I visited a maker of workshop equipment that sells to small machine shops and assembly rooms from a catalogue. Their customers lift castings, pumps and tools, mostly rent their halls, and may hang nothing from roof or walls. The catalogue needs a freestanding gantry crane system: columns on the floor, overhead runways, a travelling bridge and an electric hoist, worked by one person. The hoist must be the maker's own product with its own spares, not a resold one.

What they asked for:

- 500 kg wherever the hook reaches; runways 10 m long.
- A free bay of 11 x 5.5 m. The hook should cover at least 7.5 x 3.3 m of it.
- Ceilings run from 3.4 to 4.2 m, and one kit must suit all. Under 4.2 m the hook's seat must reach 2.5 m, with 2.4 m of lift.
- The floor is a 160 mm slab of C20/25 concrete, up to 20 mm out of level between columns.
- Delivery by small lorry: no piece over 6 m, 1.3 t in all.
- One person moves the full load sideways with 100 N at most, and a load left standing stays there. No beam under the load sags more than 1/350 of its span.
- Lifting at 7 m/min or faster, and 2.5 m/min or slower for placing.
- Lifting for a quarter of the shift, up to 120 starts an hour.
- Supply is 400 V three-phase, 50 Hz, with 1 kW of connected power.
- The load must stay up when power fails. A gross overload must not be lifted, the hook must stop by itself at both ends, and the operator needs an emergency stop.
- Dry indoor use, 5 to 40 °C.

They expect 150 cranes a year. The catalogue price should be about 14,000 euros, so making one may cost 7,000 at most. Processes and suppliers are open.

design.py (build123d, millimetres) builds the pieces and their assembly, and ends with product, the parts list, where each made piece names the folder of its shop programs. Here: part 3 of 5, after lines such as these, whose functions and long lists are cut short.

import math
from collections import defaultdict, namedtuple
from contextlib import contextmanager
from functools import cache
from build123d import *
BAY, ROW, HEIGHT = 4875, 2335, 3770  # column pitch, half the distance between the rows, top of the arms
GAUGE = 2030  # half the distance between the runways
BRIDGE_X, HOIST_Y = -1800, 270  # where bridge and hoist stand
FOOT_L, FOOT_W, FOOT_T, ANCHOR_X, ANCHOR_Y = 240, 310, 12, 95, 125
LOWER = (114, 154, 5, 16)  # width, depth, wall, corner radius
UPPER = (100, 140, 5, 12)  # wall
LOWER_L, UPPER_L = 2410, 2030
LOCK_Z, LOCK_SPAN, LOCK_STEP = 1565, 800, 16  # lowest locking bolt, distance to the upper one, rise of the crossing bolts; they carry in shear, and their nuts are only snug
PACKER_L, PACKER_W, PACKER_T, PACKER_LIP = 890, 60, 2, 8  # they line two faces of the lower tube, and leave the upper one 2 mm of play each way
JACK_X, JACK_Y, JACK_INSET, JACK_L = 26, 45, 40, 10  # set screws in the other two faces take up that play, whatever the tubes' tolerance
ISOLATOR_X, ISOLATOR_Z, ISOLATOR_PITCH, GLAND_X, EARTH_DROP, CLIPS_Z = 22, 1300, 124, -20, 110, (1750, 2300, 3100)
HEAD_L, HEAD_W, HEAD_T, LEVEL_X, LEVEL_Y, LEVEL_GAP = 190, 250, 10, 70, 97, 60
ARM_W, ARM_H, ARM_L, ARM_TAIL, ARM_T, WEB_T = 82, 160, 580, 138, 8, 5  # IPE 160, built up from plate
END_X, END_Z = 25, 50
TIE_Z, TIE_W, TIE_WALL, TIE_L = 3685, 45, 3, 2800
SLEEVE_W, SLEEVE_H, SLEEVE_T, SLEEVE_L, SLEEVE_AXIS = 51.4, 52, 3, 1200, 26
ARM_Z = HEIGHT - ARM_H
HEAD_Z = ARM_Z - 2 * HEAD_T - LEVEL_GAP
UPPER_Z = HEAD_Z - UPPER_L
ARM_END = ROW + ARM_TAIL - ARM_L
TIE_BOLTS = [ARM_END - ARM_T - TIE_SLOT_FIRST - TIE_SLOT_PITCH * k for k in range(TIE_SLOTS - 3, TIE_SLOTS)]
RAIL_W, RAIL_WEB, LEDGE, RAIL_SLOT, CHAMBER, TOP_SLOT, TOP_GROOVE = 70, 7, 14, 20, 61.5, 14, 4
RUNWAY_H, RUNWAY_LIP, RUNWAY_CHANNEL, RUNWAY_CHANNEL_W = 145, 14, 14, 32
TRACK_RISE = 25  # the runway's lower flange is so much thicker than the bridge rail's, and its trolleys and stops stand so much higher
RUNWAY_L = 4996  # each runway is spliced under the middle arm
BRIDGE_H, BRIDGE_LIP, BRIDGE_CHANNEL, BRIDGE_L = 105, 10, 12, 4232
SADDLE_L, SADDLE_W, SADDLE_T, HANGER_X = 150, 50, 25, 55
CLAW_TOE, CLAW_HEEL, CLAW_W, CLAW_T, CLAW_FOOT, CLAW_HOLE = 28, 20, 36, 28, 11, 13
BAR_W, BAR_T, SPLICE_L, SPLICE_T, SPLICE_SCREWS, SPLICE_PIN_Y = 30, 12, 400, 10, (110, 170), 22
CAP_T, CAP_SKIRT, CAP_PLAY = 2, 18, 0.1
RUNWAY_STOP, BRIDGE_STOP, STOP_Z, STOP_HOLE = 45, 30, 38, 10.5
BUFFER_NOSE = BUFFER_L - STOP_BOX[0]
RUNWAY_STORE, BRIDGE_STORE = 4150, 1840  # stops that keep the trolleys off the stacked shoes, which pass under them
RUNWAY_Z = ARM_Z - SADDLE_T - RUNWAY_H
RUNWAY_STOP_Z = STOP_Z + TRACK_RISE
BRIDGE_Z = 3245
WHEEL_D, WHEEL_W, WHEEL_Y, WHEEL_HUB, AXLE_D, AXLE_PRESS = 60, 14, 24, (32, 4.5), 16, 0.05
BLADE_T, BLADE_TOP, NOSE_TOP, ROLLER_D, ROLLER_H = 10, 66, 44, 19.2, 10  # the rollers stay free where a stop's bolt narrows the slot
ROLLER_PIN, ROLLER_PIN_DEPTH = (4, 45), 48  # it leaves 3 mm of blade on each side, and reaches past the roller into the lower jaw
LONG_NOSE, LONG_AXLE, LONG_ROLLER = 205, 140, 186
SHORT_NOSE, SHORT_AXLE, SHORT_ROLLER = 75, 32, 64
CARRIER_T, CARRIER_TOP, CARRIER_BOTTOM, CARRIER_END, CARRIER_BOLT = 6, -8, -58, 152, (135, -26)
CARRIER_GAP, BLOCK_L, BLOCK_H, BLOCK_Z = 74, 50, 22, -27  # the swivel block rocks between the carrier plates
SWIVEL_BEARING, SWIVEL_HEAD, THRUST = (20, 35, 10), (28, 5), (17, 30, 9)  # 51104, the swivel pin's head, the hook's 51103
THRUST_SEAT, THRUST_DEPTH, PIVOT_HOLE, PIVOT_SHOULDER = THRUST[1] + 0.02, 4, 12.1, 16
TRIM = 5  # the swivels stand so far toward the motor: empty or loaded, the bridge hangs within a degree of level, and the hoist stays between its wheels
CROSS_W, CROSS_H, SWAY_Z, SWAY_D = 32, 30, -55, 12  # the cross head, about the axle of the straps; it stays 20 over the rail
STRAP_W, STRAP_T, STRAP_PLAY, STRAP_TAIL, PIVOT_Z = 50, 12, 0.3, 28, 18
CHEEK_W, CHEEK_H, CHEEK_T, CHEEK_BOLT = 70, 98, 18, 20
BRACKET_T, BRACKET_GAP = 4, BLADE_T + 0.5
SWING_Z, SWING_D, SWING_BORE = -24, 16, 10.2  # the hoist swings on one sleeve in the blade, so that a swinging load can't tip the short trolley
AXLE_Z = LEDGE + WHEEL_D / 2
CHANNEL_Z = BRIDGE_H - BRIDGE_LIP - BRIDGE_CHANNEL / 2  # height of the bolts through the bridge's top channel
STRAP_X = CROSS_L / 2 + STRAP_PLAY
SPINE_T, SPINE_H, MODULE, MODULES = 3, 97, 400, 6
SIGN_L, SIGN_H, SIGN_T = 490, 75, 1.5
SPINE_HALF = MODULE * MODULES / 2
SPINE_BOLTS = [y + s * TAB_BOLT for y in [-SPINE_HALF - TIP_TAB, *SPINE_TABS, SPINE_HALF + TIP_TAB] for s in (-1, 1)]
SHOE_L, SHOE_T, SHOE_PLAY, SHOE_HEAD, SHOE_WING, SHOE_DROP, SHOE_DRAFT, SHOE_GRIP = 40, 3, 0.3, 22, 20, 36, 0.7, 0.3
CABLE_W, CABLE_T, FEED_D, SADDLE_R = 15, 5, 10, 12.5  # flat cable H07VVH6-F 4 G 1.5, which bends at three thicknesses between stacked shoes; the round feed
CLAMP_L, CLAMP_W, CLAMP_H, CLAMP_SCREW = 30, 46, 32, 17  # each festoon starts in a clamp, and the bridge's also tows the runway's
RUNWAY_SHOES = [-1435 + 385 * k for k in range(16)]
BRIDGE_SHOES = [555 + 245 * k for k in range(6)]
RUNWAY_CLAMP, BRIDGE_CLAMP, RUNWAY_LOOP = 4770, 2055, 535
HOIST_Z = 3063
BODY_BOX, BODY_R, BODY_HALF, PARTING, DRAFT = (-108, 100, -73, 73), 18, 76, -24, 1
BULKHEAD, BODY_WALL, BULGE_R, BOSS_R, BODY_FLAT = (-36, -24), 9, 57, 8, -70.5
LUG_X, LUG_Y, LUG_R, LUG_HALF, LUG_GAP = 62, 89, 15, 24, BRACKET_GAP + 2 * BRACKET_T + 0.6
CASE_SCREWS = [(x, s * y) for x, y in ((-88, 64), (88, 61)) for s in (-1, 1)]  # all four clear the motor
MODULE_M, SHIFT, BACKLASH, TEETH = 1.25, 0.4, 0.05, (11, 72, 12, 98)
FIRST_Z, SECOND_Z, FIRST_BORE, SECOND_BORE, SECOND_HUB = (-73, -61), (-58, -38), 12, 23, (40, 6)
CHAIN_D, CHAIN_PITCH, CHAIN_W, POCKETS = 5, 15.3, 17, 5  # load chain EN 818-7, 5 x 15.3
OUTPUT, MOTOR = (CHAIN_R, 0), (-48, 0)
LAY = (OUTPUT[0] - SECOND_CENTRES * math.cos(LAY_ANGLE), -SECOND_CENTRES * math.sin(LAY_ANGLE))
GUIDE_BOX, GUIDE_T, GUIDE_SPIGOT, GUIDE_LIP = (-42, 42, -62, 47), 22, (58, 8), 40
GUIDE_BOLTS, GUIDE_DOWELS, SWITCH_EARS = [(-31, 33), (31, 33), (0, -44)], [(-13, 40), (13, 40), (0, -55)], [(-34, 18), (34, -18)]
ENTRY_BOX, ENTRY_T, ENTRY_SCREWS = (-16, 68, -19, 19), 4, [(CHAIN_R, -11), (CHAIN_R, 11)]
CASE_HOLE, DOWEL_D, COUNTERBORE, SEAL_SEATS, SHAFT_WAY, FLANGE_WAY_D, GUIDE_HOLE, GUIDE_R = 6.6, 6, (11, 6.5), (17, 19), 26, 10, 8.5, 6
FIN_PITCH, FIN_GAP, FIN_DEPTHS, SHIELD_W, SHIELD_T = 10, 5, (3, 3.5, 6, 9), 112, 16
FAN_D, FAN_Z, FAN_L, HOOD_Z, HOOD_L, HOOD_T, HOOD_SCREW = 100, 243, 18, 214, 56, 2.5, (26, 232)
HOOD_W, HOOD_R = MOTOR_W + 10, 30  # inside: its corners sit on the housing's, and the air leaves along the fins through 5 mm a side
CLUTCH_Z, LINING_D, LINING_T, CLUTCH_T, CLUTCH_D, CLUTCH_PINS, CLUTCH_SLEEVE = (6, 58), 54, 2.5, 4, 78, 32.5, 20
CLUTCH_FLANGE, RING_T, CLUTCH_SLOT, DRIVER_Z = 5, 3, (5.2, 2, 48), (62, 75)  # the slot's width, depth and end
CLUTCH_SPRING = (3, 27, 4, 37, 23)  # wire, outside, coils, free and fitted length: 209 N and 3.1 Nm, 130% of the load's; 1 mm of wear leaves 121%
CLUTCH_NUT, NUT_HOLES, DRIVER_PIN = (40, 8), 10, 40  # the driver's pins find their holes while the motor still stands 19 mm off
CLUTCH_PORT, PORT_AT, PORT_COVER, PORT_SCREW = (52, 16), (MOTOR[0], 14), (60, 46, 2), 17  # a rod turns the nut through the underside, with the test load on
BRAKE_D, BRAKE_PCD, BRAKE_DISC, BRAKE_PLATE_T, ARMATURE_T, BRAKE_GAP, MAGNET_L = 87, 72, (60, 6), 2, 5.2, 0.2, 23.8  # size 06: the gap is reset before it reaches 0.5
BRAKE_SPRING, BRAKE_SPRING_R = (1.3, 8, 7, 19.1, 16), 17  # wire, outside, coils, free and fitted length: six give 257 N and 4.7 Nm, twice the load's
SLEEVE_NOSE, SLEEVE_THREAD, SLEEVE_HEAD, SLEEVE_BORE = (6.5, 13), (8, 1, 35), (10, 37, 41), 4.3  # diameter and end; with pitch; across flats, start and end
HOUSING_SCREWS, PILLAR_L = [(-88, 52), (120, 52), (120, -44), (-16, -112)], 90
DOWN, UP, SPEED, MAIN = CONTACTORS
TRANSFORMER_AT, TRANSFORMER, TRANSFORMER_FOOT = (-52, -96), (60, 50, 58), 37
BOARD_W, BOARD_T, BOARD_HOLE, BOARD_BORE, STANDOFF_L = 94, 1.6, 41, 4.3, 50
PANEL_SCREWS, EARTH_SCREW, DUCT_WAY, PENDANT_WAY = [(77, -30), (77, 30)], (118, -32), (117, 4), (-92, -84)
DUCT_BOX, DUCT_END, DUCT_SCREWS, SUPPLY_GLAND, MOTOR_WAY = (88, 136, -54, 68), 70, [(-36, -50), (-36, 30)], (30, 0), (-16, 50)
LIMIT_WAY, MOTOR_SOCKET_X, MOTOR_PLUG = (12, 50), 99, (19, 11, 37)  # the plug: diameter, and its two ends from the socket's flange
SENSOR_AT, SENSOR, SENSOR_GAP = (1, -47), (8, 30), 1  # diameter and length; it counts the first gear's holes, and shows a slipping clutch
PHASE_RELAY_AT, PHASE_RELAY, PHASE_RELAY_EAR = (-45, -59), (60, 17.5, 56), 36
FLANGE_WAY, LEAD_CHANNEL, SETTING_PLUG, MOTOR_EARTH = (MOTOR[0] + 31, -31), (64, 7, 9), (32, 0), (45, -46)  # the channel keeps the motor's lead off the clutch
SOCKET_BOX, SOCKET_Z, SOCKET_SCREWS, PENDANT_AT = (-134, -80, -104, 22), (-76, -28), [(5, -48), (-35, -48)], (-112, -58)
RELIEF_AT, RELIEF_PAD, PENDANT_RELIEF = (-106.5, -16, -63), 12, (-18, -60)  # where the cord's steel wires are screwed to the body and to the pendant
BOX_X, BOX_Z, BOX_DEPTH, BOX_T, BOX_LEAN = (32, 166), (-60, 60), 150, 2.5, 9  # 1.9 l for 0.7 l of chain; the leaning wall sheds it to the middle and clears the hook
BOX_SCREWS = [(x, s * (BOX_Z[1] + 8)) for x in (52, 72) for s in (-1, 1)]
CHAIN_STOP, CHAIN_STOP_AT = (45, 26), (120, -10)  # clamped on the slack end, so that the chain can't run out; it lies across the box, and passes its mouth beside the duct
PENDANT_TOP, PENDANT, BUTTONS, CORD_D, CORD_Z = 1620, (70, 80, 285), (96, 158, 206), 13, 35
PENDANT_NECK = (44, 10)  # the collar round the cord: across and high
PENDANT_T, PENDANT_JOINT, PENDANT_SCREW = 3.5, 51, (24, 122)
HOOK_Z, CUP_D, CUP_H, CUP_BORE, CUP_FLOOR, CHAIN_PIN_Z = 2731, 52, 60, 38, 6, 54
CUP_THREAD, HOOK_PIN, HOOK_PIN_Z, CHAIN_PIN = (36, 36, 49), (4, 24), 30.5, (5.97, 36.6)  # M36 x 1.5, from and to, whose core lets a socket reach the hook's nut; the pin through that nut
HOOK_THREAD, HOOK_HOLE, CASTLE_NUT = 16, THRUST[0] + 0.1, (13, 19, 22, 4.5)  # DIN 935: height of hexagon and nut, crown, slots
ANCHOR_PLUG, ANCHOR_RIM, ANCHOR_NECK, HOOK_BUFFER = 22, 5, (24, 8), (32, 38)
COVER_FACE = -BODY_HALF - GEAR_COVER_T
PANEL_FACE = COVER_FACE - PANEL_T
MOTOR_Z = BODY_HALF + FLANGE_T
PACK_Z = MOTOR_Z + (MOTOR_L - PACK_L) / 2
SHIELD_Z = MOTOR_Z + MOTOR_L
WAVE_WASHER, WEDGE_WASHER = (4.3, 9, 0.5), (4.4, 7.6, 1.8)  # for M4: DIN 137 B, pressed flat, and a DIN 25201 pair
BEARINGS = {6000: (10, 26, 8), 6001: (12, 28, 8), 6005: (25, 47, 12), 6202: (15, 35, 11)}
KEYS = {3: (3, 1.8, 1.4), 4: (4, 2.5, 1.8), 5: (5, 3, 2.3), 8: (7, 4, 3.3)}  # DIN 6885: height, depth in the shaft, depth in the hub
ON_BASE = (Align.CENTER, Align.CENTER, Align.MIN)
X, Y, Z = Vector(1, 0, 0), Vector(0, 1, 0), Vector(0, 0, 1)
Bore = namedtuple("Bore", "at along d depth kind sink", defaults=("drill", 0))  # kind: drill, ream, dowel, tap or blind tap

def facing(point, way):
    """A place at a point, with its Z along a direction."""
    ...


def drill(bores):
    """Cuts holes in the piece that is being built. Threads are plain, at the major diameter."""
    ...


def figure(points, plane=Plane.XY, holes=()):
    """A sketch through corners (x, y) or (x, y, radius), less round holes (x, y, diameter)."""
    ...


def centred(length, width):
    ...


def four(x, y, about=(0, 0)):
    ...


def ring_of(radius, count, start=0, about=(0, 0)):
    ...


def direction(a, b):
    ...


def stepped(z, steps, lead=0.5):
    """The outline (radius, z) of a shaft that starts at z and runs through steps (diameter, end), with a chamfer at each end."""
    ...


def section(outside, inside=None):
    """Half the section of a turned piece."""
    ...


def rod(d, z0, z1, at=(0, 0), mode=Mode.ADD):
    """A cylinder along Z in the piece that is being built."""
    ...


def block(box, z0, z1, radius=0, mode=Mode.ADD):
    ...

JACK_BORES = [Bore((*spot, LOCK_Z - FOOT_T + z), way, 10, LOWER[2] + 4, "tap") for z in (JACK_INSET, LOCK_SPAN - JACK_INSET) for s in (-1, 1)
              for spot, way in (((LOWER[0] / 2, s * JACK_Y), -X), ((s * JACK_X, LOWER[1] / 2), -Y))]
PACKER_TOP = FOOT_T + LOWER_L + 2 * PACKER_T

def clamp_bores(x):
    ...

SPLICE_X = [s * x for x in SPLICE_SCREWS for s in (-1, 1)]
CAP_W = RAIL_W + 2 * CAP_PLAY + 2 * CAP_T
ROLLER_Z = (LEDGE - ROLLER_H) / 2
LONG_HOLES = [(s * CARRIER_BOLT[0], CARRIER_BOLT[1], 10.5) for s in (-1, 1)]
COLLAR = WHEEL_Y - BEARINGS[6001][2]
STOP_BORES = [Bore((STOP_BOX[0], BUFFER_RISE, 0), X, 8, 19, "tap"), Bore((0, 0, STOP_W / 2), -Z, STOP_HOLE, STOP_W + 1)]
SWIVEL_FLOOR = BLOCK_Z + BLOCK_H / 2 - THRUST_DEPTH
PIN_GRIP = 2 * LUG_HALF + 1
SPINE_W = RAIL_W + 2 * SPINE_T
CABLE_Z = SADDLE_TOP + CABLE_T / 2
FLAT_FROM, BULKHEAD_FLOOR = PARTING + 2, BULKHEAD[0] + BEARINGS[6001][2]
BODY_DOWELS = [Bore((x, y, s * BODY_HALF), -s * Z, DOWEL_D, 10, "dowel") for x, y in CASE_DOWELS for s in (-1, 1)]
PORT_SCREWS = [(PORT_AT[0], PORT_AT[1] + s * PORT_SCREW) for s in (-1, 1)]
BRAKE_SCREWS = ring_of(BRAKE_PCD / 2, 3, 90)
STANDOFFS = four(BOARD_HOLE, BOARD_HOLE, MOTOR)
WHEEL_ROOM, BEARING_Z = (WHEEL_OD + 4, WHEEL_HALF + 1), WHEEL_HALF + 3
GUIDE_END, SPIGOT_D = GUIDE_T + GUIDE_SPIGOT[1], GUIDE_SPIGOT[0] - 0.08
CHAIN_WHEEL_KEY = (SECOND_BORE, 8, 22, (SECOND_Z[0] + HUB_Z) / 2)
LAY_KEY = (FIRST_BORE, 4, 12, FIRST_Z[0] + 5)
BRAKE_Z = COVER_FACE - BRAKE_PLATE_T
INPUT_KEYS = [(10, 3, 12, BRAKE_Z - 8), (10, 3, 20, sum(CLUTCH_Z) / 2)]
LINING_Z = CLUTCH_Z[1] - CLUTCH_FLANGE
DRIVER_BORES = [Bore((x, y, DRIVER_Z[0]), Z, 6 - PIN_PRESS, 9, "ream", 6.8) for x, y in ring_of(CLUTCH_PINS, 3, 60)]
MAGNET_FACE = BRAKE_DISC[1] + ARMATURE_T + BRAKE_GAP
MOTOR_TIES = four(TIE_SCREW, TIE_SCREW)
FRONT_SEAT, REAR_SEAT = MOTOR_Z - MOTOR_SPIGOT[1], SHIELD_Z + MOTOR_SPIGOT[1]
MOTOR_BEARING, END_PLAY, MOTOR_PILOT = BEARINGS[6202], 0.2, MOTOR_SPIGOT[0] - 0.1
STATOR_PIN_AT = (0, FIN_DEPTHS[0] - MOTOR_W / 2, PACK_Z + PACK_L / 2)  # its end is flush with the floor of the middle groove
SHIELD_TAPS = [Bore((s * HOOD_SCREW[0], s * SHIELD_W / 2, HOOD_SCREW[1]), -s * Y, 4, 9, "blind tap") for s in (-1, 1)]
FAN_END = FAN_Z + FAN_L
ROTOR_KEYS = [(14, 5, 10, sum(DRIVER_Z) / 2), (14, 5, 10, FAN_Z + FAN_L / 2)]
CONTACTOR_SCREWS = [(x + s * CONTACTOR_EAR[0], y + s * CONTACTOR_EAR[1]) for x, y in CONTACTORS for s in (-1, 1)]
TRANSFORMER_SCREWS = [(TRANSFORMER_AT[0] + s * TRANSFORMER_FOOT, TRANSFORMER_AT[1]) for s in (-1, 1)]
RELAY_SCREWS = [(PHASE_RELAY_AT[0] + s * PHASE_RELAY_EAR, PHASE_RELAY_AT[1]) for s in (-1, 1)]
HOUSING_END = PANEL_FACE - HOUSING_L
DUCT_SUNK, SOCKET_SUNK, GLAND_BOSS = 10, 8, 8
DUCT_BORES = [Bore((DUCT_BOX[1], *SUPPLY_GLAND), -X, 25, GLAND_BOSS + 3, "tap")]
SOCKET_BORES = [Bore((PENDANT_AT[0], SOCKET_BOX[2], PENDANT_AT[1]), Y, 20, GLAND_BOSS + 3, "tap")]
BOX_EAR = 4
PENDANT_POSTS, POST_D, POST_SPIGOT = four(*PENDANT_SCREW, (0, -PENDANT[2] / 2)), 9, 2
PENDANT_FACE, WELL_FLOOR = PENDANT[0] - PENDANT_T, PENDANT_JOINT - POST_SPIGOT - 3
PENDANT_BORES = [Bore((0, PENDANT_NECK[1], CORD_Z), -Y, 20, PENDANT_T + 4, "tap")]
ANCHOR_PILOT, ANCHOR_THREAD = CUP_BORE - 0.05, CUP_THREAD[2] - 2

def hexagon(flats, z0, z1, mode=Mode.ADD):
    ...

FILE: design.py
def make_gland(d, cable, boot=0):
    with BuildPart() as part:
        rod(d, -GLAND_BOSS, 0)
        hexagon(d + 4, 0, 4)
        revolve(section([(d / 2 + 1, 4), (d / 2 + 1, 16), (cable / 2 + 2, 22 + boot)]), Axis.Z)
        rod(cable, -GLAND_BOSS, 22 + boot, mode=Mode.SUBTRACT)
    return part.part


def make_button(head, height):
    with BuildPart() as part:
        revolve(section([(11, -42), (11, 0), (14.5, 0), (14.5, 4), (11, 5), (11, height / 2), (head / 2, height / 2 + 0.5), (head / 2, height - 2), (head / 2 - 4, height)]), Axis.Z)
    return part.part


def make_thin_nut(d, flats, height):
    with BuildPart() as part:
        hexagon(flats, 0, height)
        rod(d, 0, height, mode=Mode.SUBTRACT)
    return part.part


def make_blanking_plug():
    with BuildPart() as part:
        revolve(section(stepped(-10, [(20, 0), (24, 3)])), Axis.Z)
        hexagon(8, -3, 3, Mode.SUBTRACT)
    return part.part


def flat_way(point, way, across, length):
    """A passage for the flat cable in the piece that is being built."""
    with BuildSketch(Plane(origin=point, x_dir=across, z_dir=way)) as sketch:
        SlotOverall(CABLE_W + 0.2, CABLE_T + 0.2)
    extrude(sketch.sketch, length, mode=Mode.SUBTRACT)


def make_cable_clip():
    with BuildPart() as part:
        block(centred(20, 20), 0, 2, 2)
        block(centred(CABLE_W + 4, 8), 2, 1.5 * CABLE_T + 4)
        flat_way((0, -4, CABLE_T + 2), Y, X, 8)
    return part.part


def make_cable_clamp():
    with BuildPart() as part:
        block(centred(CLAMP_L, CLAMP_W), -CLAMP_H, 0, 3)
        flat_way((-CLAMP_L / 2, 0, CABLE_Z), X, Y, CLAMP_L)
        for s in (-1, 1):
            rod(5.5, -CLAMP_H, 0, (0, s * CLAMP_SCREW), Mode.SUBTRACT)
    return part.part


def make_supply_gland():
    with BuildPart() as part:
        add(make_gland(25, CABLE_T))
        block(centred(20, 36), 22, 30, 4)  # the yoke that grips the sheath
        flat_way((0, 0, -GLAND_BOSS), Z, X, GLAND_BOSS + 30)
    return part.part


def make_isolator():
    with BuildPart() as part:
        block(centred(68, 108), 0, 56, 6)
        block(centred(20, ISOLATOR_PITCH + 14), 0, 4, 4)
        rod(44, 56, 60)
        block(centred(10, 42), 60, 72, 3)
        for s in (-1, 1):
            rod(5.5, 0, 4, (0, s * ISOLATOR_PITCH / 2), Mode.SUBTRACT)
            with Locations(facing((GLAND_X, s * 54, 34), s * Y)):  # its glands
                Cylinder(11, 20, align=ON_BASE)
        drill([Bore((GLAND_X, -54, 34), -Y, FEED_D, 20)])
        flat_way((GLAND_X, 54, 34), Y, X, 20)
    return part.part


def chain_link():
    with BuildPart() as part:
        with BuildLine(Plane.YZ) as wire:
            r, half = (CHAIN_W - CHAIN_D) / 2, (CHAIN_PITCH + 2 * CHAIN_D - CHAIN_W) / 2
            for s in (-1, 1):
                ThreePointArc((-r, s * half), (0, s * (half + r)), (r, s * half))
                Line((s * r, -half), (s * r, half))
        with BuildSketch(Plane.XY):
            with Locations((0, r)):
                Circle(CHAIN_D / 2)
        sweep(path=wire.wire())
    return part.part


def make_end_link():
    link = chain_link()
    with BuildPart() as part:
        with Locations(Location(), Location((0, 0, CHAIN_PITCH + 0.2), 90)):
            add(link)
    return part.part


HOOK_SEAT, HOOK_BACK, HOOK_BOTTOM, HOOK_W = 36, 28, 24, 19  # DIN 15401 no. 025: the seat, the depth at the back and under the seat, and the width there
HOOK_DROP, HOOK_NECK, HOOK_COLLAR, HOOK_JOURNAL, HOOK_SHANK = 70, 20, (26, 8), 13, 36  # the shank is turned for the thrust bearing and the nut


def make_hook():
    """A forged hook with its latch, hanging in the YZ plane under its collar."""
    r, y, neck, top = HOOK_SEAT / 2, -HOOK_DROP, HOOK_NECK / 2, 2 - HOOK_COLLAR[1]
    with BuildPart() as part:
        with BuildSketch(Plane.YZ):
            with BuildLine():
                Spline((-neck, top), (-15, -24), (-35, y + 26), (-r - HOOK_BACK, y), tangents=((0, -1), (0, -1)))
                back = Spline((-r - HOOK_BACK, y), (-32, y - 31), (0, y - r - HOOK_BOTTOM), (27, y - 27), (36, y), (36, y + 17), tangents=((0, -1), (0, 1)))
                Line(back @ 1, (28, y + 19))
                Spline((28, y + 19), (r + 3, y + 9), (r, y), tangents=((-0.6, -1), (0, -1)))
                ThreePointArc((r, y), (0, y - r), (-r, y))
                Spline((-r, y), (-7, y + 22), (8, -24), (neck, top), tangents=((0, 1), (0, 1)))
                Line((neck, top), (-neck, top))
            make_face()
        extrude(amount=HOOK_W / 2, both=True)
        extrude(figure([(6, -23), (30, y + 15), (30, y + 19), (7, -20)], Plane.YZ), 5, both=True)  # latch
        revolve(section(stepped(-HOOK_COLLAR[1], [(HOOK_COLLAR[0], -0.5), (THRUST[0], HOOK_JOURNAL), (HOOK_THREAD, HOOK_SHANK)])), Axis.Z)
        drill([Bore((HOOK_THREAD / 2, 0, HOOK_PIN_Z), -X, HOOK_PIN[0], HOOK_THREAD)])
    return part.part


def make_chain_stop():
    length, width = CHAIN_STOP
    with BuildPart() as part:
        block((0, length, -width / 2, width / 2), -width, 0, 2)
        drill([Bore((0, 0, -width / 2), X, CHAIN_W + 2, 12), *[Bore((x, 0, -width), Z, 9, 5) for x in (22, 37)]])
    return part.part


def make_hook_buffer():
    with BuildPart() as part:
        revolve(section(stepped(0, [HOOK_BUFFER], 2), [(ANCHOR_NECK[0] / 2 - 0.2, 0), (ANCHOR_NECK[0] / 2 - 0.2, ANCHOR_NECK[1]), (9.5, ANCHOR_NECK[1]), (9.5, HOOK_BUFFER[1])]), Axis.Z)
    return part.part


# ================================================================ where each copy stands, and when it goes in
PLACES, BODIES, JOINS, JOINTS, COUPLES, STEPS = defaultdict(list), defaultdict(list, frame=[]), [], [], [], [[]]
UPRIGHT, FLIP = Rot(90, 0, 0), Rot(0, 180, 0)
HOIST = Pos(BRIDGE_X, HOIST_Y, HOIST_Z) * Plane.YZ.location
BRIDGE = Pos(BRIDGE_X, 0, BRIDGE_Z) * Rot(0, 0, 90)
TROLLEY_X = BRIDGE_X + TRIM
ALONG = [RUNWAY_STOP + BUFFER_NOSE + LONG_NOSE - RUNWAY_L - TROLLEY_X, RUNWAY_STORE - BUFFER_NOSE - LONG_NOSE - TROLLEY_X]
ACROSS = [BRIDGE_STOP + BUFFER_NOSE + SHORT_NOSE - BRIDGE_L / 2 - HOIST_Y, BRIDGE_STORE - BUFFER_NOSE - SHORT_NOSE - HOIST_Y]


def point(frame, *at):
    return [round(v, 3) for v in (frame * Pos(*at)).position]


def heading(frame, way):
    return [round(v, 6) + 0.0 for v in (frame * Pos(way)).position - frame.position]


def copy_of(piece, place, body):
    PLACES[piece].append(place)
    name = f"{piece}-{len(PLACES[piece])}"
    BODIES[body].append(name)
    return name


def step(names, way, travel):
    STEPS[-1].append({"put": names, "from": list(way), "travel": travel} if STEPS[-1] else {"put": names})


def put(piece, places, travel=30, way=Z, body="frame"):
    """Adds copies that come from a direction of their own frame. Gives their names, or the name of the only one."""
    places, ways = places if isinstance(places, list) else [places], defaultdict(list)
    names = [copy_of(piece, place, body) for place in places]
    for name, place in zip(names, places):
        ways[tuple(heading(place, way))].append(name)
    for direction, copies in ways.items():
        step(copies, direction, travel)
    return names if len(names) > 1 else names[0]


@contextmanager
def aside(name):
    """What is put in here is built as a group, to be fitted later."""
    STEPS.append([])
    yield "@" + name
    STEPS[0].append({"group": name, "steps": STEPS.pop()})


def join(kind, piece, *others):
    JOINS.extend([piece, other, kind] for other in others)


def joint(name, kind, on, moves, at, axis, **more):
    JOINTS.append({"name": name, "type": kind, "on": on, "moves": moves, "at": list(at), "axis": list(axis), **more})


def bolted(frame, d, length, spots, way, grip, body="frame", head="Bolt"):
    """Bolts whose heads lie at the spots and look along a direction, with a lock nut at the far side of the grip."""
    put(f"{head} M{d}x{length}", [frame * facing(spot, way) for spot in spots], length + 5, body=body)
    put(f"Lock nut M{d}", [frame * facing(Vector(spot) - way * grip, -way) for spot in spots], length - grip + 5, body=body)


def bearing(number, place, housing, shaft, travel=20, way=Z):
    """Both rings of a ball bearing; housing and shaft are the bodies that carry them."""
    rings = [copy_of(f"Bearing {number} outer ring", place, housing), copy_of(f"Bearing {number} inner ring", place, shaft)]
    step(rings, heading(place, way), travel)
    return rings


def thrust_bearing(name, height, place, lower, upper):
    races = [copy_of(f"{name} bearing seat washer", place, lower), copy_of(f"{name} bearing shaft washer", place * Pos(0, 0, height / 2), upper)]
    step(races, heading(place, Z), 60)
    return races


def key(frame, d, width, length, z, body):
    place = frame * Plane(origin=(d / 2 - KEYS[width][1], 0, z), x_dir=Z, z_dir=X).location
    return put(f"Key {width}x{length}", place, 10, body=body)


def earth_point(place, body):
    """A ring lug under a screw of its own; its toothed washer bites through the paint."""
    put("Earth lug", place, 10, body=body)
    put("Cap screw M5x8", place * Pos(0, 0, 2), 15, body=body)


def build_column(x, side, label):
    foot, top = Pos(x, side * ROW, 0), Pos(x, side * ROW, 0) * Rot(0, 0, 90 * (1 - side))
    with aside(f"foot {label}") as lower:
        plate = put("Base plate", top)
        join("weld", plate, put("Lower tube", foot * Pos(0, 0, FOOT_T)))
    step([lower], Z, 60)
    anchors = [foot * Pos(*spot, 0) for spot in four(ANCHOR_X, ANCHOR_Y)]
    put("Anchor stud", [place * Pos(0, 0, 35) for place in anchors], 40)
    put("Washer M16", [place * Pos(0, 0, FOOT_T) for place in anchors])
    put("Nut M16", [place * Pos(0, 0, FOOT_T + 3) for place in anchors])
    for piece, turn, half in (("Side packer", 180, UPPER[0] / 2), ("Packer", 270, UPPER[1] / 2)):
        face = foot * Rot(0, 0, turn) * Plane(origin=(half, 0, PACKER_TOP), x_dir=-Z, z_dir=X).location
        put(piece, face, PACKER_L + 5, -X)
    with aside(f"mast {label}") as upper:
        head = put("Head plate", foot * Pos(0, 0, HEAD_Z))
        join("weld", head, put("Upper tube", foot * Pos(0, 0, UPPER_Z), way=-Z))
    step([upper], Z, FOOT_T + LOWER_L - UPPER_Z + 10)
    bolted(foot, 12, 180, [(0, -LOWER[1] / 2, LOCK_Z + z) for z in (0, LOCK_SPAN)], -Y, LOWER[1])
    bolted(foot, 12, 140, [(-LOWER[0] / 2, 0, LOCK_Z + LOCK_STEP + z) for z in (0, LOCK_SPAN)], -X, LOWER[0])
    put("Set screw M10x10", [foot * Pos(0, 0, FOOT_T) * facing(Vector(b.at) - b.along * (JACK_L - LOWER[2] - PACKER_T), -b.along) for b in JACK_BORES], 15)  # with thread locker
    middle, levels = top * Pos(0, ARM_TAIL - ARM_L / 2, ARM_Z), [foot * Pos(*spot, 0) for spot in four(LEVEL_X, LEVEL_Y)]
    with aside(f"arm {label}") as arm:
        flange = put("Arm flange", middle)
        web = put("Arm web", middle * Plane.YZ.offset(-WEB_T / 2).location * Pos(0, ARM_H / 2), way=Y)
        cap = put("Arm flange", middle * Pos(0, 0, ARM_H - ARM_T))
        join("weld", web, flange, cap)
        for end in put("End plate", [middle * Rot(0, 0, turn) * Pos(0, ARM_T - ARM_L / 2, ARM_H / 2) * UPRIGHT for turn in (0, 180)]):
            join("weld", end, flange, cap, web)
        join("weld", flange, put("Head plate", foot * Pos(0, 0, ARM_Z - HEAD_T), way=-Z))
        put("Bolt M16x110", [place * Pos(0, 0, ARM_Z) for place in levels], 115)
        put("Nut M16", [place * Pos(0, 0, ARM_Z - HEAD_T) * FLIP for place in levels], 105)
        put("Nut M16", [place * Pos(0, 0, HEAD_Z + HEAD_T) for place in levels], 60, -Z)
    step([arm], Z, 60)
    put("Nut M16", [place * Pos(0, 0, HEAD_Z) * FLIP for place in levels], 35)


def build_tie(x, label):
    ends, sleeves = [Pos(x, 0, 0) * Rot(0, 0, turn) for turn in (0, 180)], []
    for k, end in enumerate(ends):
        with aside(f"sleeve {label}{k + 1}") as sleeve:
            plate = put("End plate", end * Pos(0, ARM_END, ARM_Z + ARM_H / 2) * UPRIGHT)
            join("weld", plate, put("Tie sleeve", end * Plane(origin=(0, ARM_END - ARM_T, TIE_Z + SLEEVE_AXIS), x_dir=-Y, z_dir=-Z).location, way=X))
        sleeves.append(sleeve)
    with aside(f"tie {label}") as tie:
        put("Tie tube", Pos(x, 0, TIE_Z) * UPRIGHT)
        for sleeve in sleeves:
            step([sleeve], Z, 60)
        bolted(Pos(x, 0, TIE_Z), 10, 70, [(-SLEEVE_W / 2, s * y, 0) for y in TIE_BOLTS for s in (-1, 1)], -X, SLEEVE_W)
    step([tie], Z, ARM_H + 10)
    for end in ends:
        for s in (-1, 1):  # bolts and nuts go in from the arm's open sides
            bolted(end, 10, 30, [(s * END_X, ARM_END - ARM_T, ARM_Z + ARM_H / 2 + v) for v in (-END_Z, END_Z)], -Y, 2 * ARM_T)
            STEPS[-1][-2:] = [{"put": last["put"], "path": [heading(end, out * Y), heading(end, s * 300 * X)]} for last, out in zip(STEPS[-1][-2:], (-35, 20))]


def build_runway(side):
    frame = Pos(0, side * GAUGE, RUNWAY_Z)
    bar = RUNWAY_H - RUNWAY_LIP - BAR_T / 2
    with aside("rear runway" if side > 0 else "front runway") as runway:
        right = put("Runway", frame)
        join("press", right, *put("Pin 6x30", [frame * facing((-15, s * SPLICE_PIN_Y, LEDGE / 2), X) for s in (-1, 1)], 20, -Z))
        put("Splice bar", frame * Pos(0, 0, bar), SPLICE_L / 2 + 10, -X)
        put("Runway", frame * Rot(0, 0, 180), SPLICE_L / 2 + 10, X)
        put("Splice plate", frame * Pos(0, 0, RUNWAY_H + SPLICE_T / 2))
        put("Sunk screw M10x35", [frame * Pos(x, 0, RUNWAY_H + SPLICE_T) for x in SPLICE_X], 40)
        put("Slot nut", [frame * Rot(0, 0, turn) * Pos(BAY, 0, bar) for turn in (0, 180)], 220, X)
        put("Hanger saddle", [frame * Pos(x, 0, RUNWAY_H + SADDLE_T / 2) for x in (-BAY, BAY)])
        put("Splice saddle", frame * Pos(0, 0, RUNWAY_H + (SADDLE_T + SPLICE_T) / 2))
        put("Sunk screw M10x50", [frame * Pos(x, 0, RUNWAY_H + SADDLE_T) for x in (-BAY, 0, BAY)], 55)
    step([runway], -Z, 200)
    claws = [Pos(x, side * GAUGE, ARM_Z) * Rot(0, 0, turn) * Pos(HANGER_X, 0, 0) for x in (-BAY, 0, BAY) for turn in (0, 180)]
    put("Hanger claw", claws, 30, X)
    put("Bolt M12x80", [place * Pos(0, 0, CLAW_T) for place in claws], 85)


def fit_stop(frame, x, z, length, body, cap=None):
    """A buffer on its block, slid in from the rail's +X end, and the bolt through it; at the end this holds a cap too."""
    place, grip = frame * Pos(x, 0, z) * UPRIGHT, CAP_W if cap else RAIL_W
    with aside(f"stop {len(PLACES['Buffer']) + 1}") as stop:
        put("Stop block", place, body=body)
        buffer = put("Buffer", place * facing(STOP_BORES[0].at, -X), 15, body=body)
    step([stop], heading(frame, X), length - x + BUFFER_NOSE + 10)
    if cap:
        put(cap, frame * Plane(origin=(length + 2 * CAP_T, 0, 0), x_dir=Z, z_dir=-X).location, 80, -Z, body)
    bolted(frame, 10, 90, [(x, -grip / 2, z)], -Y, grip, body)
    return buffer

def build_trolley(frame, blade, axle_x, roller_x, body):
    """A blade with two axles, four wheels and two guide rollers."""
    plate = put(blade, frame * UPRIGHT, body=body)
    for k, s in enumerate((-1, 1)):
        roller, spot = f"{body} roller {k + 1}", frame * Pos(s * roller_x, 0, 0)
        put("Guide roller", spot * Pos(0, 0, ROLLER_Z), 40, Y, roller)
        join("press", plate, put("Roller pin", spot * Pos(0, 0, NOSE_TOP - ROLLER_PIN_DEPTH), 60, body=body))
        joint(roller, "hinge", body, roller, point(spot, 0, 0, LEDGE / 2), Z)
        axle = put("Axle", frame * Pos(s * axle_x, 0, AXLE_Z) * UPRIGHT, 40, body=body)
        join("press", plate, axle)
        for j, way in enumerate((-Y, Y)):
            name, hub = f"{body} wheel {2 * k + j + 1}", frame * facing((s * axle_x, 0, AXLE_Z), way)
            with aside(name) as group:
                wheel = put("Wheel", hub * Pos(0, 0, WHEEL_Y - WHEEL_W), body=name)
                outer, inner = bearing(6001, hub * Pos(0, 0, COLLAR), name, body)
            join("press", wheel, outer)
            join("press", axle, inner)
            step([group], heading(hub, Z), 25)
            put("E-clip", hub * Pos(0, 0, WHEEL_Y + 0.05), 20, -X, body)
            joint(name, "hinge", body, name, point(hub, 0, 0, WHEEL_Y - WHEEL_W / 2), heading(frame, Y))
    return plate


def build_gimbal(side):
    """A runway trolley with its carrier, the block that rocks in this, the cross head that swivels under it."""
    end = "rear" if side > 0 else "front"
    frame, below = Pos(TROLLEY_X, side * GAUGE, RUNWAY_Z), Pos(BRIDGE_X, side * GAUGE, RUNWAY_Z + SWAY_Z)
    trolley, rocker, head, straps = f"{end} trolley", f"{end} block", f"{end} cross head", f"{end} straps"
    with aside(f"{end} swivel") as swivel:
        put("Cross head", below, body=head)
        put("Swivel block", frame * Pos(0, 0, BLOCK_Z) * UPRIGHT, way=Y, body=rocker)
        thrust_bearing("Swivel", SWIVEL_BEARING[2], frame * Pos(0, 0, SWIVEL_FLOOR), rocker, head)
        put("Swivel pin", frame * Pos(0, 0, SWAY_Z), 70, body=head)
        put("Strap axle", below * facing((0, 0, 0), X), 140, body=straps)
        ends = [below * Rot(0, 0, turn) * Plane.YZ.location * Pos(0, 0, STRAP_X) for turn in (0, 180)]
        put("Gimbal strap", ends, 35, body=straps)
        put("Lock nut M10", [place * Pos(0, 0, STRAP_T) for place in ends], 20, body=straps)
    sides, plates = [frame * Rot(0, 0, turn) * UPRIGHT for turn in (0, 180)], []
    for k, place in enumerate(sides):
        with aside(f"{end} carrier {k + 1}") as plate:
            join("press", put("Carrier plate", place * Pos(0, 0, CARRIER_GAP / 2), body=trolley), put("Trunnion bush", place * Pos(0, BLOCK_Z, CARRIER_GAP / 2), 10, body=trolley))
        plates.append(plate)
    with aside(f"{end} gimbal") as gimbal:
        blade = build_trolley(frame * Pos(0, 0, TRACK_RISE), "Runway blade", LONG_AXLE, LONG_ROLLER, trolley)
        put("Carrier spacer", [place * Pos(x, y, BLADE_T / 2) for place in sides for x, y, _ in LONG_HOLES], body=trolley)
        step([plates[0]], -Y, 30)
        step([swivel], Y, 100)
        step([plates[1]], Y, 30)
        grip = CARRIER_GAP + 2 * CARRIER_T
        bolted(frame, 10, 100, [(x, side * grip / 2, y) for x, y, _ in LONG_HOLES], side * Y, grip, trolley)
    return gimbal, blade


def hang_shoes(frame, places, clamp, travel, length, rail_body, label, drive):
    """The end clamp, and the shoes, run in from the rail's -X end; at the end of the trolley's travel all are stacked."""
    put("Cable clamp", frame * Pos(clamp, 0, 0), 20, -Z, rail_body)
    put("Cap screw M5x40", [frame * facing(Vector(b.at) - CLAMP_H * Z, -Z) for b in clamp_bores(clamp)], 45, body=rail_body)
    stack = clamp - CLAMP_L / 2 - SHOE_L * len(places)
    for k, x in reversed(list(enumerate(places))):
        name = f"{label} shoe {k + 1}"
        put("Cable shoe", frame * Pos(x, 0, 0), x + length + SHOE_L, -X, name)
        joint(name, "slide", rail_body, name, point(frame, x, 0, LEDGE), heading(frame, X))
        COUPLES.append({"follows": name, "drive": drive, "ratio": (stack + SHOE_L * (k + 0.5) - x) / travel, "cable": True})


def build_spine():
    with aside("spine") as spine:
        deck = BRIDGE * Pos(0, 0, BRIDGE_H)
        top = put("Spine top", deck * Pos(0, 0, SPINE_H), body="bridge")
        sides = {s: put("Spine side", deck * Pos(0, s * (RAIL_W + SPINE_T) / 2, 0) * UPRIGHT, way=-Y, body="bridge") for s in (-1, 1)}
        join("weld", top, *sides.values())
        for way, end in ((1, deck * Pos(SPINE_HALF, 0, 0)), (-1, deck * Rot(0, 0, 180) * Pos(SPINE_HALF, 0, 0))):
            ramp = put("Spine end top", end * Pos(0, 0, SPINE_H), way=X, body="bridge")
            join("weld", ramp, top)
            for s in (-1, 1):
                join("weld", put("Spine end side", end * Pos(0, s * (RAIL_W + SPINE_T) / 2, 0) * UPRIGHT, way=-Y, body="bridge"), ramp, sides[s * way])
    return spine


def build_bridge():
    spine, carriage = build_spine(), BRIDGE * Pos(HOIST_Y, 0, 0)
    gimbals = {side: build_gimbal(side) for side in (1, -1)}
    with aside("hoist trolley") as trolley:
        blade = build_trolley(carriage, "Hoist blade", SHORT_AXLE, SHORT_ROLLER, "hoist trolley")
        put("Swing sleeve", carriage * UPRIGHT * Pos(0, SWING_Z, -BRACKET_GAP / 2), body="hoist")
        put("Bracket plate", [carriage * Rot(0, 0, turn) * UPRIGHT * Pos(0, 0, BRACKET_GAP / 2) for turn in (0, 180)], body="hoist")
        grip = BRACKET_GAP + 2 * BRACKET_T
        bolted(carriage, 10, 35, [(0, grip / 2, SWING_Z)], Y, grip, "hoist")
    with aside("bridge") as bridge:
        rail = put("Bridge rail", BRIDGE, body="bridge")
        step([spine], Z, 50)
        bolted(BRIDGE, 8, 90, [(x, SPINE_W / 2, CHANNEL_Z) for x in SPINE_BOLTS], Y, SPINE_W, "bridge", "Button screw")
        join("glue", rail, put("Name plate", BRIDGE * Plane(origin=(0, RAIL_W / 2, 1.5 + SIGN_H / 2), x_dir=-X, z_dir=Y).location, 10, body="bridge"))
        cheeks = [BRIDGE * Pos(s * GAUGE, 0, 0) * Rot(0, 0, turn) * UPRIGHT * Pos(0, 0, RAIL_W / 2) for s in (-1, 1) for turn in (0, 180)]
        put("Cheek", cheeks, body="bridge")
        put("Sunk screw M8x100", [place * Pos(CHEEK_BOLT, CHANNEL_Z, CHEEK_T) for place in cheeks], 105, body="bridge")
        hang_shoes(BRIDGE, BRIDGE_SHOES, BRIDGE_CLAMP, ACROSS[1], BRIDGE_L / 2, "bridge", "bridge", "hoist travel")
        store = fit_stop(BRIDGE, BRIDGE_STORE, STOP_Z, BRIDGE_L / 2, "bridge")
        step([trolley], -Y, HOIST_Y + BRIDGE_L / 2 + 100)
        ends = [fit_stop(BRIDGE * Rot(0, 0, turn), BRIDGE_L / 2 - BRIDGE_STOP, STOP_Z, BRIDGE_L / 2, "bridge", "Bridge cap") for turn in (180, 0)]
        for gimbal, _ in gimbals.values():
            step([gimbal], Z, 150)
        put("Pivot screw", [place * Pos(0, PIVOT_Z, CHEEK_T + PIVOT_SHOULDER) for place in cheeks], 35, body="bridge")
    return bridge, gimbals[1][1], [[blade, ends[0]], [blade, store]]


# Each shaft is turned so that its teeth stand in its neighbour's gaps.
OUTPUT_SHAFT = HOIST * Pos(*OUTPUT) * Rot(0, 0, direction(OUTPUT, LAY) + 180 / TEETH[3])
LAY_AXIS = HOIST * Pos(*LAY) * Rot(0, 0, direction(LAY, OUTPUT))
INPUT_AXIS = HOIST * Pos(*MOTOR) * Rot(0, 0, direction(MOTOR, LAY) - (direction(LAY, OUTPUT) - direction(LAY, MOTOR) - 180 / TEETH[1]) * TEETH[1] / TEETH[0])
MOTOR_AXIS = HOIST * Pos(*MOTOR)
UNDERSIDE = HOIST * Plane(origin=(0, BODY_FLAT, 0), x_dir=X, z_dir=-Y).location
BOARD = MOTOR_AXIS * Pos(0, 0, PANEL_FACE - STANDOFF_L) * FLIP


def fit(piece, places, travel=30, way=Z):
    return put(piece, places, travel, way, "hoist")


def screws(piece, frame, spots, z, travel, flipped=False):
    return fit(piece, [frame * Pos(*spot, z) * (FLIP if flipped else Pos()) for spot in spots], travel)


def sprung_screws(piece, seats, travel):
    """M4 screws that clamp nylon to metal: a wave washer under each head keeps it tight as the nylon creeps."""
    fit("Wave washer M4", seats, 15)
    fit(piece, [place * Pos(0, 0, WAVE_WASHER[2]) for place in seats], travel)


def build_chain_drive():
    halves, groups = [HOIST * Pos(*OUTPUT) * FLIP, HOIST * Pos(*OUTPUT)], []
    for k, half in enumerate(halves):
        with aside(f"guide half {k + 1}") as group:
            guide = fit("Chain guide", half)
            outer, inner = bearing(6005, half * Pos(0, 0, BEARING_Z), "hoist", "chain wheel", 35, -Z)
        join("press", guide, outer)
        join("press", "Chain wheel-1", inner)
        groups.append(group)
    with aside("chain drive") as drive:
        put("Chain wheel", OUTPUT_SHAFT, body="chain wheel")
        step([groups[0]], -X, 65)
        fit("Chain stripper", halves[1], 60, -Y)
        join("press", "Chain guide-1", *screws("Pin 5x16", halves[1], GUIDE_DOWELS, -8, 20))
        step([groups[1]], X, 40)
        put("Limit switch shaft", OUTPUT_SHAFT * Pos(0, 0, GUIDE_END - 9), 20, body="chain wheel")
        fit("Limit switch", halves[1])
        screws("Cap screw M4x10", halves[1], SWITCH_EARS, GUIDE_T + 3, 15)
    return drive


def build_motor():
    with aside("rotor") as rotor:
        shaft = put("Rotor shaft", INPUT_AXIS, body="motor rotor")
        join("press", shaft, put("Rotor", INPUT_AXIS * Pos(0, 0, PACK_Z), 160, body="motor rotor"))
    with aside("driver") as driver:
        disc = put("Clutch driver", INPUT_AXIS, body="motor rotor")
        join("press", disc, *put("Pin 6x40", [INPUT_AXIS * Pos(*b.at[:2], b.at[2] + b.depth - DRIVER_PIN) for b in DRIVER_BORES], 15, -Z, "motor rotor"))
    with aside("stator") as stator:
        housing = fit("Motor housing", MOTOR_AXIS)
        join("press", housing, fit("Stator", MOTOR_AXIS * Pos(0, 0, PACK_Z), 140), fit("Stator pin", MOTOR_AXIS * facing(STATOR_PIN_AT, Y), 20, -Z))
    with aside("motor") as motor:
        flange = fit("Motor flange", HOIST)
        fit("Setting plug", HOIST * Pos(*SETTING_PLUG, MOTOR_Z), 15)
        earth_point(HOIST * Pos(*MOTOR_EARTH, BODY_HALF) * FLIP, "hoist")
        outer, inner = bearing(6202, MOTOR_AXIS * Pos(0, 0, FRONT_SEAT - MOTOR_BEARING[2]), "hoist", "motor rotor")
        join("press", flange, outer)
        step([rotor], X, 40)
        key(INPUT_AXIS, *ROTOR_KEYS[0], "motor rotor")
        step([driver], -X, 20)
        step([stator], X, 180)
        join("press", shaft, inner, disc, bearing(6202, MOTOR_AXIS * Pos(0, 0, REAR_SEAT), "hoist", "motor rotor", 45)[1])
        fit("Motor shield", MOTOR_AXIS, 45)
        screws("Motor tie screw", MOTOR_AXIS, MOTOR_TIES, SHIELD_Z + SHIELD_T, 165)
        key(INPUT_AXIS, *ROTOR_KEYS[1], "motor rotor")
        join("press", shaft, put("Fan", INPUT_AXIS * Pos(0, 0, FAN_Z), body="motor rotor"))
        put("E-clip 10", INPUT_AXIS * Pos(0, 0, FAN_END + 0.05), 20, -X, "motor rotor")
        fit("Fan hood", MOTOR_AXIS, 60)
        sprung_screws("Pan screw M4x16", [MOTOR_AXIS * facing(Vector(b.at) - b.along * ((HOOD_W - SHIELD_W) / 2 + HOOD_T), -b.along) for b in SHIELD_TAPS], 22)
    return motor


def build_hoist():
    """Its screws go in with thread locker, which also seals the greased gear room; the gear cover lies on liquid gasket."""
    drive, motor = build_chain_drive(), build_motor()
    with aside("first gear") as lay:
        lay_shaft = put("Lay shaft", LAY_AXIS, body="lay shaft")
        key(LAY_AXIS, *LAY_KEY, "lay shaft")
        join("press", lay_shaft, put("First gear", LAY_AXIS, 30, -Z, "lay shaft"))
    with aside("clutch") as clutch:
        put("Clutch hub", INPUT_AXIS, body="motor rotor")
        z = LINING_Z
        for piece, thick in (("Clutch lining", LINING_T), ("Clutch disc", CLUTCH_T), ("Clutch lining", LINING_T), ("Pressure ring", RING_T)):
            z -= thick
            put(piece, INPUT_AXIS * Pos(0, 0, z), 35, -Z, "motor rotor")
        z -= CLUTCH_SPRING[4]
        put("Clutch spring", INPUT_AXIS * Pos(0, 0, z), 40, -Z, "motor rotor")
        put("Clutch nut", INPUT_AXIS * Pos(0, 0, z - CLUTCH_NUT[1]), 20, -Z, "motor rotor")
        put("Set screw M4x10", INPUT_AXIS * facing((CLUTCH_SLOT[1] - CLUTCH_SLEEVE / 2 - 10, 0, z - CLUTCH_NUT[1] / 2), -X), 15, body="motor rotor")
    with aside("gear cover") as lid:
        cover = fit("Gear cover", HOIST)
        join("press", cover, fit("Shaft seal 10", MOTOR_AXIS * Pos(0, 0, COVER_FACE + 0.5), 15))
        for spot, body, shaft in ((MOTOR, "motor rotor", "Input shaft-1"), (LAY, "lay shaft", lay_shaft)):
            outer, inner = bearing(6000, HOIST * Pos(*spot, -BODY_HALF - BEARINGS[6000][2]), "hoist", body)
            join("press", cover, outer)
            join("press", shaft, inner)
    with aside("brake magnet") as magnet:
        face = MOTOR_AXIS * Pos(0, 0, BRAKE_Z - MAGNET_FACE)
        fit("Brake magnet", face)
        screws("Brake spring", face, ring_of(BRAKE_SPRING_R, 6), BRAKE_GAP - BRAKE_SPRING[4], 25)
        screws("Brake sleeve", MOTOR_AXIS, BRAKE_SCREWS, BRAKE_Z, 45, True)
        fit("Brake armature", MOTOR_AXIS * Pos(0, 0, BRAKE_Z - BRAKE_DISC[1] - ARMATURE_T))
    with aside("hoist") as hoist:
        body = fit("Hoist body", HOIST)
        for spot, turning, shaft in ((MOTOR, "motor rotor", "Input shaft-1"), (LAY, "lay shaft", lay_shaft)):
            outer, inner = bearing(6001, HOIST * Pos(*spot, BULKHEAD[0]), "hoist", turning, 55, -Z)
            join("press", body, outer)
            join("press", shaft, inner)
        join("press", body, *fit("Pin 6x20", [HOIST * facing(Vector(b.at) + b.along * b.depth, -b.along) for b in BODY_DOWELS], 15))
        step([drive], X, 145)
        screws("Cap screw M8x55", HOIST * Pos(*OUTPUT), GUIDE_BOLTS, GUIDE_T, 115)
        for turn in (0, 180):
            key(OUTPUT_SHAFT * Rot(0, 0, turn), *CHAIN_WHEEL_KEY, "chain wheel")
        put("Output gear", OUTPUT_SHAFT, 50, -Z, "chain wheel")
        put("End washer", OUTPUT_SHAFT * Pos(0, 0, SECOND_Z[0]) * FLIP, body="chain wheel")
        put("Cap screw M8x16", OUTPUT_SHAFT * Pos(0, 0, SECOND_Z[0] - 3) * FLIP, 40, body="chain wheel")
        put("Input shaft", INPUT_AXIS, 145, -Z, "motor rotor")
        step([lay], -X, 55)
        step([lid], -X, 40)
        screws("Cap screw M6x16", HOIST, CASE_SCREWS, COVER_FACE + COUNTERBORE[1], 30, True)
        # Until here, anvils back both shafts through the bulkhead; the lip seal goes over the input shaft on a sleeve.
        join("press", body, fit("Shaft seal 12", MOTOR_AXIS * Pos(0, 0, BULKHEAD[1] - 3.5), 105), fit("Sealing cap", HOIST * Pos(*LAY, BULKHEAD_FLOOR + 1), 105))
        socket = HOIST * facing((MOTOR_SOCKET_X, *MOTOR_WAY), X)
        fit("Motor socket", socket, 22)
        fit("Motor plug", socket, 8, -Z)
        key(INPUT_AXIS, *INPUT_KEYS[1], "motor rotor")
        step([clutch], X, 80)
        put("E-clip", INPUT_AXIS * Pos(0, 0, CLUTCH_Z[1] + 0.05), 15, -X, "motor rotor")
        step([motor], X, 55)
        screws("Cap screw M6x20", HOIST, CASE_SCREWS, MOTOR_Z - COUNTERBORE[1], 30)
        fit("Brake plate", MOTOR_AXIS * Pos(0, 0, BRAKE_Z), way=-Z)
        key(INPUT_AXIS, *INPUT_KEYS[0], "motor rotor")
        put("Brake disc", INPUT_AXIS * Pos(0, 0, BRAKE_Z), way=-Z, body="motor rotor")
        step([magnet], -X, 30)
        screws("Cap screw M4x50", MOTOR_AXIS, BRAKE_SCREWS, BRAKE_Z - SLEEVE_HEAD[2], 55, True)
        panel = fit("Control panel", HOIST, 50, -Z)
        join("press", panel, screws("Duct grommet", HOIST, [DUCT_WAY], PANEL_FACE, 10, True), screws("Pendant grommet", HOIST, [PENDANT_WAY], COVER_FACE, 10))
        screws("Sunk screw M4x12", HOIST, PANEL_SCREWS, PANEL_FACE, 15, True)
        fit("Speed sensor", HOIST * Pos(*SENSOR_AT, FIRST_Z[0] - SENSOR_GAP), 35, -Z)  # screwed in to a depth gauge
        screws("Standoff", HOIST, STANDOFFS, PANEL_FACE, 50, True)
        screws("Contactor", HOIST, [MAIN, UP, DOWN], PANEL_FACE, 50, True)
        screws("Speed contactor", HOIST, [SPEED], PANEL_FACE, 50, True)
        screws("Transformer", HOIST, [TRANSFORMER_AT], PANEL_FACE, 60, True)
        screws("Phase relay", HOIST, [PHASE_RELAY_AT], PANEL_FACE, 60, True)
        screws("Pan screw M4x8", HOIST, CONTACTOR_SCREWS + RELAY_SCREWS, PANEL_FACE - 3, 65, True)
        screws("Lock washer M4", HOIST, TRANSFORMER_SCREWS, PANEL_FACE - 3, 65, True)
        screws("Cap screw M4x10", HOIST, TRANSFORMER_SCREWS, PANEL_FACE - 3 - WEDGE_WASHER[2], 65, True)
        earth_point(HOIST * Pos(*EARTH_SCREW, PANEL_FACE) * FLIP, "hoist")
        fit("Control board", BOARD)
        screws("Pan screw M4x8", BOARD, four(BOARD_HOLE, BOARD_HOLE), BOARD_T, 15)
        fit("Cable duct", HOIST, 45, X)
        sprung_screws("Pan screw M4x35", [HOIST * facing((DUCT_BOX[1] - DUCT_SUNK, y, z), X) for y, z in DUCT_SCREWS], 50)
        fit("Supply gland", HOIST * Plane(origin=DUCT_BORES[0].at, x_dir=Z, z_dir=X).location, 15)
        relief = HOIST * facing(RELIEF_AT, -X)
        fit("Relief eye", relief, 10)
        fit("Cap screw M5x8", relief * Pos(0, 0, 2), 15)
        fit("Pendant socket", HOIST, 60, -X)
        sprung_screws("Pan screw M4x25", [HOIST * facing((SOCKET_BOX[0] + SOCKET_SUNK, y, z), -X) for y, z in SOCKET_SCREWS], 40)
        fit("Cord gland with boot", HOIST * facing(SOCKET_BORES[0].at, -Y), 15)
        screws("Cover pillar", HOIST, HOUSING_SCREWS, PANEL_FACE, 65, True)
        fit("Control cover", HOIST, 100, -Z)
        screws("Pan screw M4x16", HOIST, HOUSING_SCREWS, HOUSING_END, 20, True)
        fit("Entry plate", UNDERSIDE, 20)
        screws("Sunk screw M5x12", UNDERSIDE, ENTRY_SCREWS, ENTRY_T, 18)
        box = fit("Chain box", UNDERSIDE)
        screws("Washer M5", UNDERSIDE, BOX_SCREWS, BOX_EAR, 10)
        screws("Cap screw M5x12", UNDERSIDE, BOX_SCREWS, BOX_EAR + 1, 15)
        fit("Port cover", UNDERSIDE * Pos(*PORT_AT), 10)
        screws("Pan screw M4x8", UNDERSIDE, PORT_SCREWS, PORT_COVER[2], 15)
    step([hoist], -Z, 60)
    pins = [HOIST * Pos(s * LUG_X, LUG_Y, -LUG_HALF) for s in (-1, 1)]
    fit("Suspension pin", pins, 60, -Z)
    fit("E-clip", [place * Pos(0, 0, PIN_GRIP + 0.05) * Rot(0, 0, -90) for place in pins], 15, -X)
    stop = copy_of("Chain stop", UNDERSIDE * Pos(*CHAIN_STOP_AT, BOX_DEPTH - BOX_T) * Rot(0, 0, 90), "hoist")  # it is let down into the box once the chain is reeved
    mouth = (DUCT_BOX[1] + BOX_X[1] - BOX_T) / 2 - CHAIN_STOP_AT[0]
    STEPS[-1].append({"put": [stop], "path": [heading(HOIST, move) for move in ((BOX_DEPTH - CHAIN_STOP[1]) * Y, mouth * X, CHAIN_STOP[1] * Y, 60 * X)]})
    join("rests", stop, box)


PENDANT_FRAME = Plane(origin=(BRIDGE_X + PENDANT_AT[1] + CORD_Z, HOIST_Y + PENDANT_AT[0], PENDANT_TOP), x_dir=-Y, z_dir=-X).location
CORD_L = HOIST_Z + SOCKET_BOX[2] - PENDANT_TOP - PENDANT_NECK[1] + 2 * GLAND_BOSS
HOOK = Pos(BRIDGE_X, HOIST_Y, HOOK_Z)
LINK_Z = CHAIN_PIN_Z - 3 + CHAIN_PITCH / 2


def build_pendant():
    with aside("pendant front") as front:
        fit("Pendant front", PENDANT_FRAME)
        for piece, drop in zip(("Stop button", "Up button", "Down button"), BUTTONS):
            fit(piece, PENDANT_FRAME * Pos(0, -drop, PENDANT[0]), 50)
            fit("Button nut", PENDANT_FRAME * Pos(0, -drop, PENDANT_FACE) * FLIP, 45)
    with aside("pendant") as pendant:
        fit("Pendant back", PENDANT_FRAME)
        screws("Button screw M5x12", PENDANT_FRAME, [PENDANT_RELIEF], 0, 15, True)
        screws("Relief eye", PENDANT_FRAME, [PENDANT_RELIEF], PENDANT_T, 15)
        screws("Lock nut M5", PENDANT_FRAME, [PENDANT_RELIEF], PENDANT_T + 2, 15)
        mouth = PENDANT_FRAME * facing(PENDANT_BORES[0].at, Y)
        gland = fit("Cord gland", mouth, 15)
        fit("Gland nut", mouth * Pos(0, 0, -PENDANT_T - 0.5) * FLIP, 10)
        join("clamp", fit("Pendant cord", mouth * Pos(0, 0, -GLAND_BOSS), 40), gland, "Cord gland with boot-1")
        step([front], -X, 30)
        screws("Tapping screw 4.2x16", PENDANT_FRAME, PENDANT_POSTS, WELL_FLOOR, 65, True)
    step([pendant], -Z, 90)

def build_hook():
    with aside("chain end") as chain_end:
        anchor = put("Chain anchor", HOOK, body="hook block")
        put("Chain end link", HOOK * Pos(0, 0, LINK_Z), 40, body="hook block")
        put("Chain pin", HOOK * facing((0, 0, CHAIN_PIN_Z), X), 45, body="hook block")
        join("press", anchor, put("Hook buffer", HOOK * Pos(0, 0, CUP_H + ANCHOR_RIM), body="hook block"))
    with aside("hook block") as hook_block:
        put("Hook cup", HOOK, body="hook block")
        thrust_bearing("Thrust", THRUST[2], HOOK * Pos(0, 0, CUP_FLOOR), "hook block", "hook")
        hook = put("Hook", HOOK, 40, -Z, "hook")
        put("Hook nut", HOOK * Pos(0, 0, CUP_FLOOR + THRUST[2]), 50, body="hook")
        join("press", hook, put("Hook nut pin", HOOK * facing((-HOOK_PIN[1] / 2, 0, HOOK_PIN_Z), X), 40, body="hook"))
        step([chain_end], Z, 30)
        put("Set screw M5x6", HOOK * facing((0, ANCHOR_PILOT / 2 + 6, CHAIN_PIN_Z), Y), 12, body="hook block")  # it locks the anchor
    step([hook_block], -Z, 50)


def build_crane():
    for k, x in enumerate((-BAY, 0, BAY)):
        for side, row in ((-1, "front"), (1, "rear")):
            build_column(x, side, f"{row} {k + 1}")
        build_tie(x, "ABC"[k])
    for side in (-1, 1):
        build_runway(side)
    runways = [Pos(0, side * GAUGE, RUNWAY_Z) for side in (1, -1)]
    hang_shoes(runways[0], RUNWAY_SHOES, RUNWAY_CLAMP, ALONG[1], RUNWAY_L, "frame", "runway", "bridge travel")
    stores = [fit_stop(frame, RUNWAY_STORE, RUNWAY_STOP_Z, RUNWAY_L, "frame") for frame in runways]
    bridge, blade, cross_stops = build_bridge()
    step([bridge], -X, RUNWAY_L + TROLLEY_X + LONG_NOSE + 20)
    ends = [fit_stop(frame * Rot(0, 0, turn), RUNWAY_L - RUNWAY_STOP, RUNWAY_STOP_Z, RUNWAY_L, "frame", "Runway cap") for frame in runways for turn in (180, 0)]
    build_hoist()
    build_pendant()
    build_hook()
    put("Isolator", ISOLATOR)
    put("Cap screw M5x10", [ISOLATOR * Pos(0, s * ISOLATOR_PITCH / 2, 4) for s in (-1, 1)], 15)
    earth_point(ISOLATOR * Pos(0, -EARTH_DROP, 0), "frame")
    for z in CLIPS_Z:
        join("glue", put("Cable clip", on_column(z), 10), f"{'Lower' if z < LOWER_L else 'Upper'} tube-{len(PLACES['Lower tube'])}")
    axes = (("bridge travel", ALONG, [[blade, ends[0]], [blade, stores[0]]]), ("hoist travel", ACROSS, cross_stops))
    return [{"joint": name, "at": at, "between": pair} for name, travel, pairs in axes for at, pair in zip(travel, pairs)]


def on_column(z):
    """A place on the back of the rear right column."""
    return Plane(origin=(BAY + ISOLATOR_X, ROW + (LOWER if z < LOWER_L else UPPER)[1] / 2, z), x_dir=-X, z_dir=Y).location


ISOLATOR = on_column(ISOLATOR_Z)
LIFT, CHAIN_FEED = (-150, 2600), POCKETS * 2 * CHAIN_PITCH / 360  # mm paid out, mm a degree
GIMBAL, ROCK = [-10, 10], [-37, 28]  # degrees of skew; and of tilt with a swinging load, until an end of the straps' axle meets the blade
SWING = [-12, 30]  # degrees of the hoist on its sleeve, until the chain box meets the hanging hook, or the supply gland the stacked shoes
RATIO = TEETH[1] * TEETH[3] / (TEETH[0] * TEETH[2])
MOTOR_WATTS, MOTOR_RPM, EFFICIENCY, CLUTCH_SET = 720, 2800, 0.94, 1.25
WHEEL_TORQUE = MOTOR_WATTS / (MOTOR_RPM * math.pi / 30) * RATIO * EFFICIENCY


# The front trolley's guide rollers run in the slot of their runway, and its wheels keep their pins upright, which closes the chain of the gimbals.
LOOPS = [{"type": "slot", "between": ["frame", "front trolley"], "at": [TROLLEY_X + x, -GAUGE, RUNWAY_Z + TRACK_RISE + z], "axis": [0, 0, 1], "along": [1, 0, 0]}
         for x, z in ((-LONG_ROLLER, LEDGE / 2), (LONG_ROLLER, LEDGE / 2), (LONG_ROLLER, AXLE_Z))]
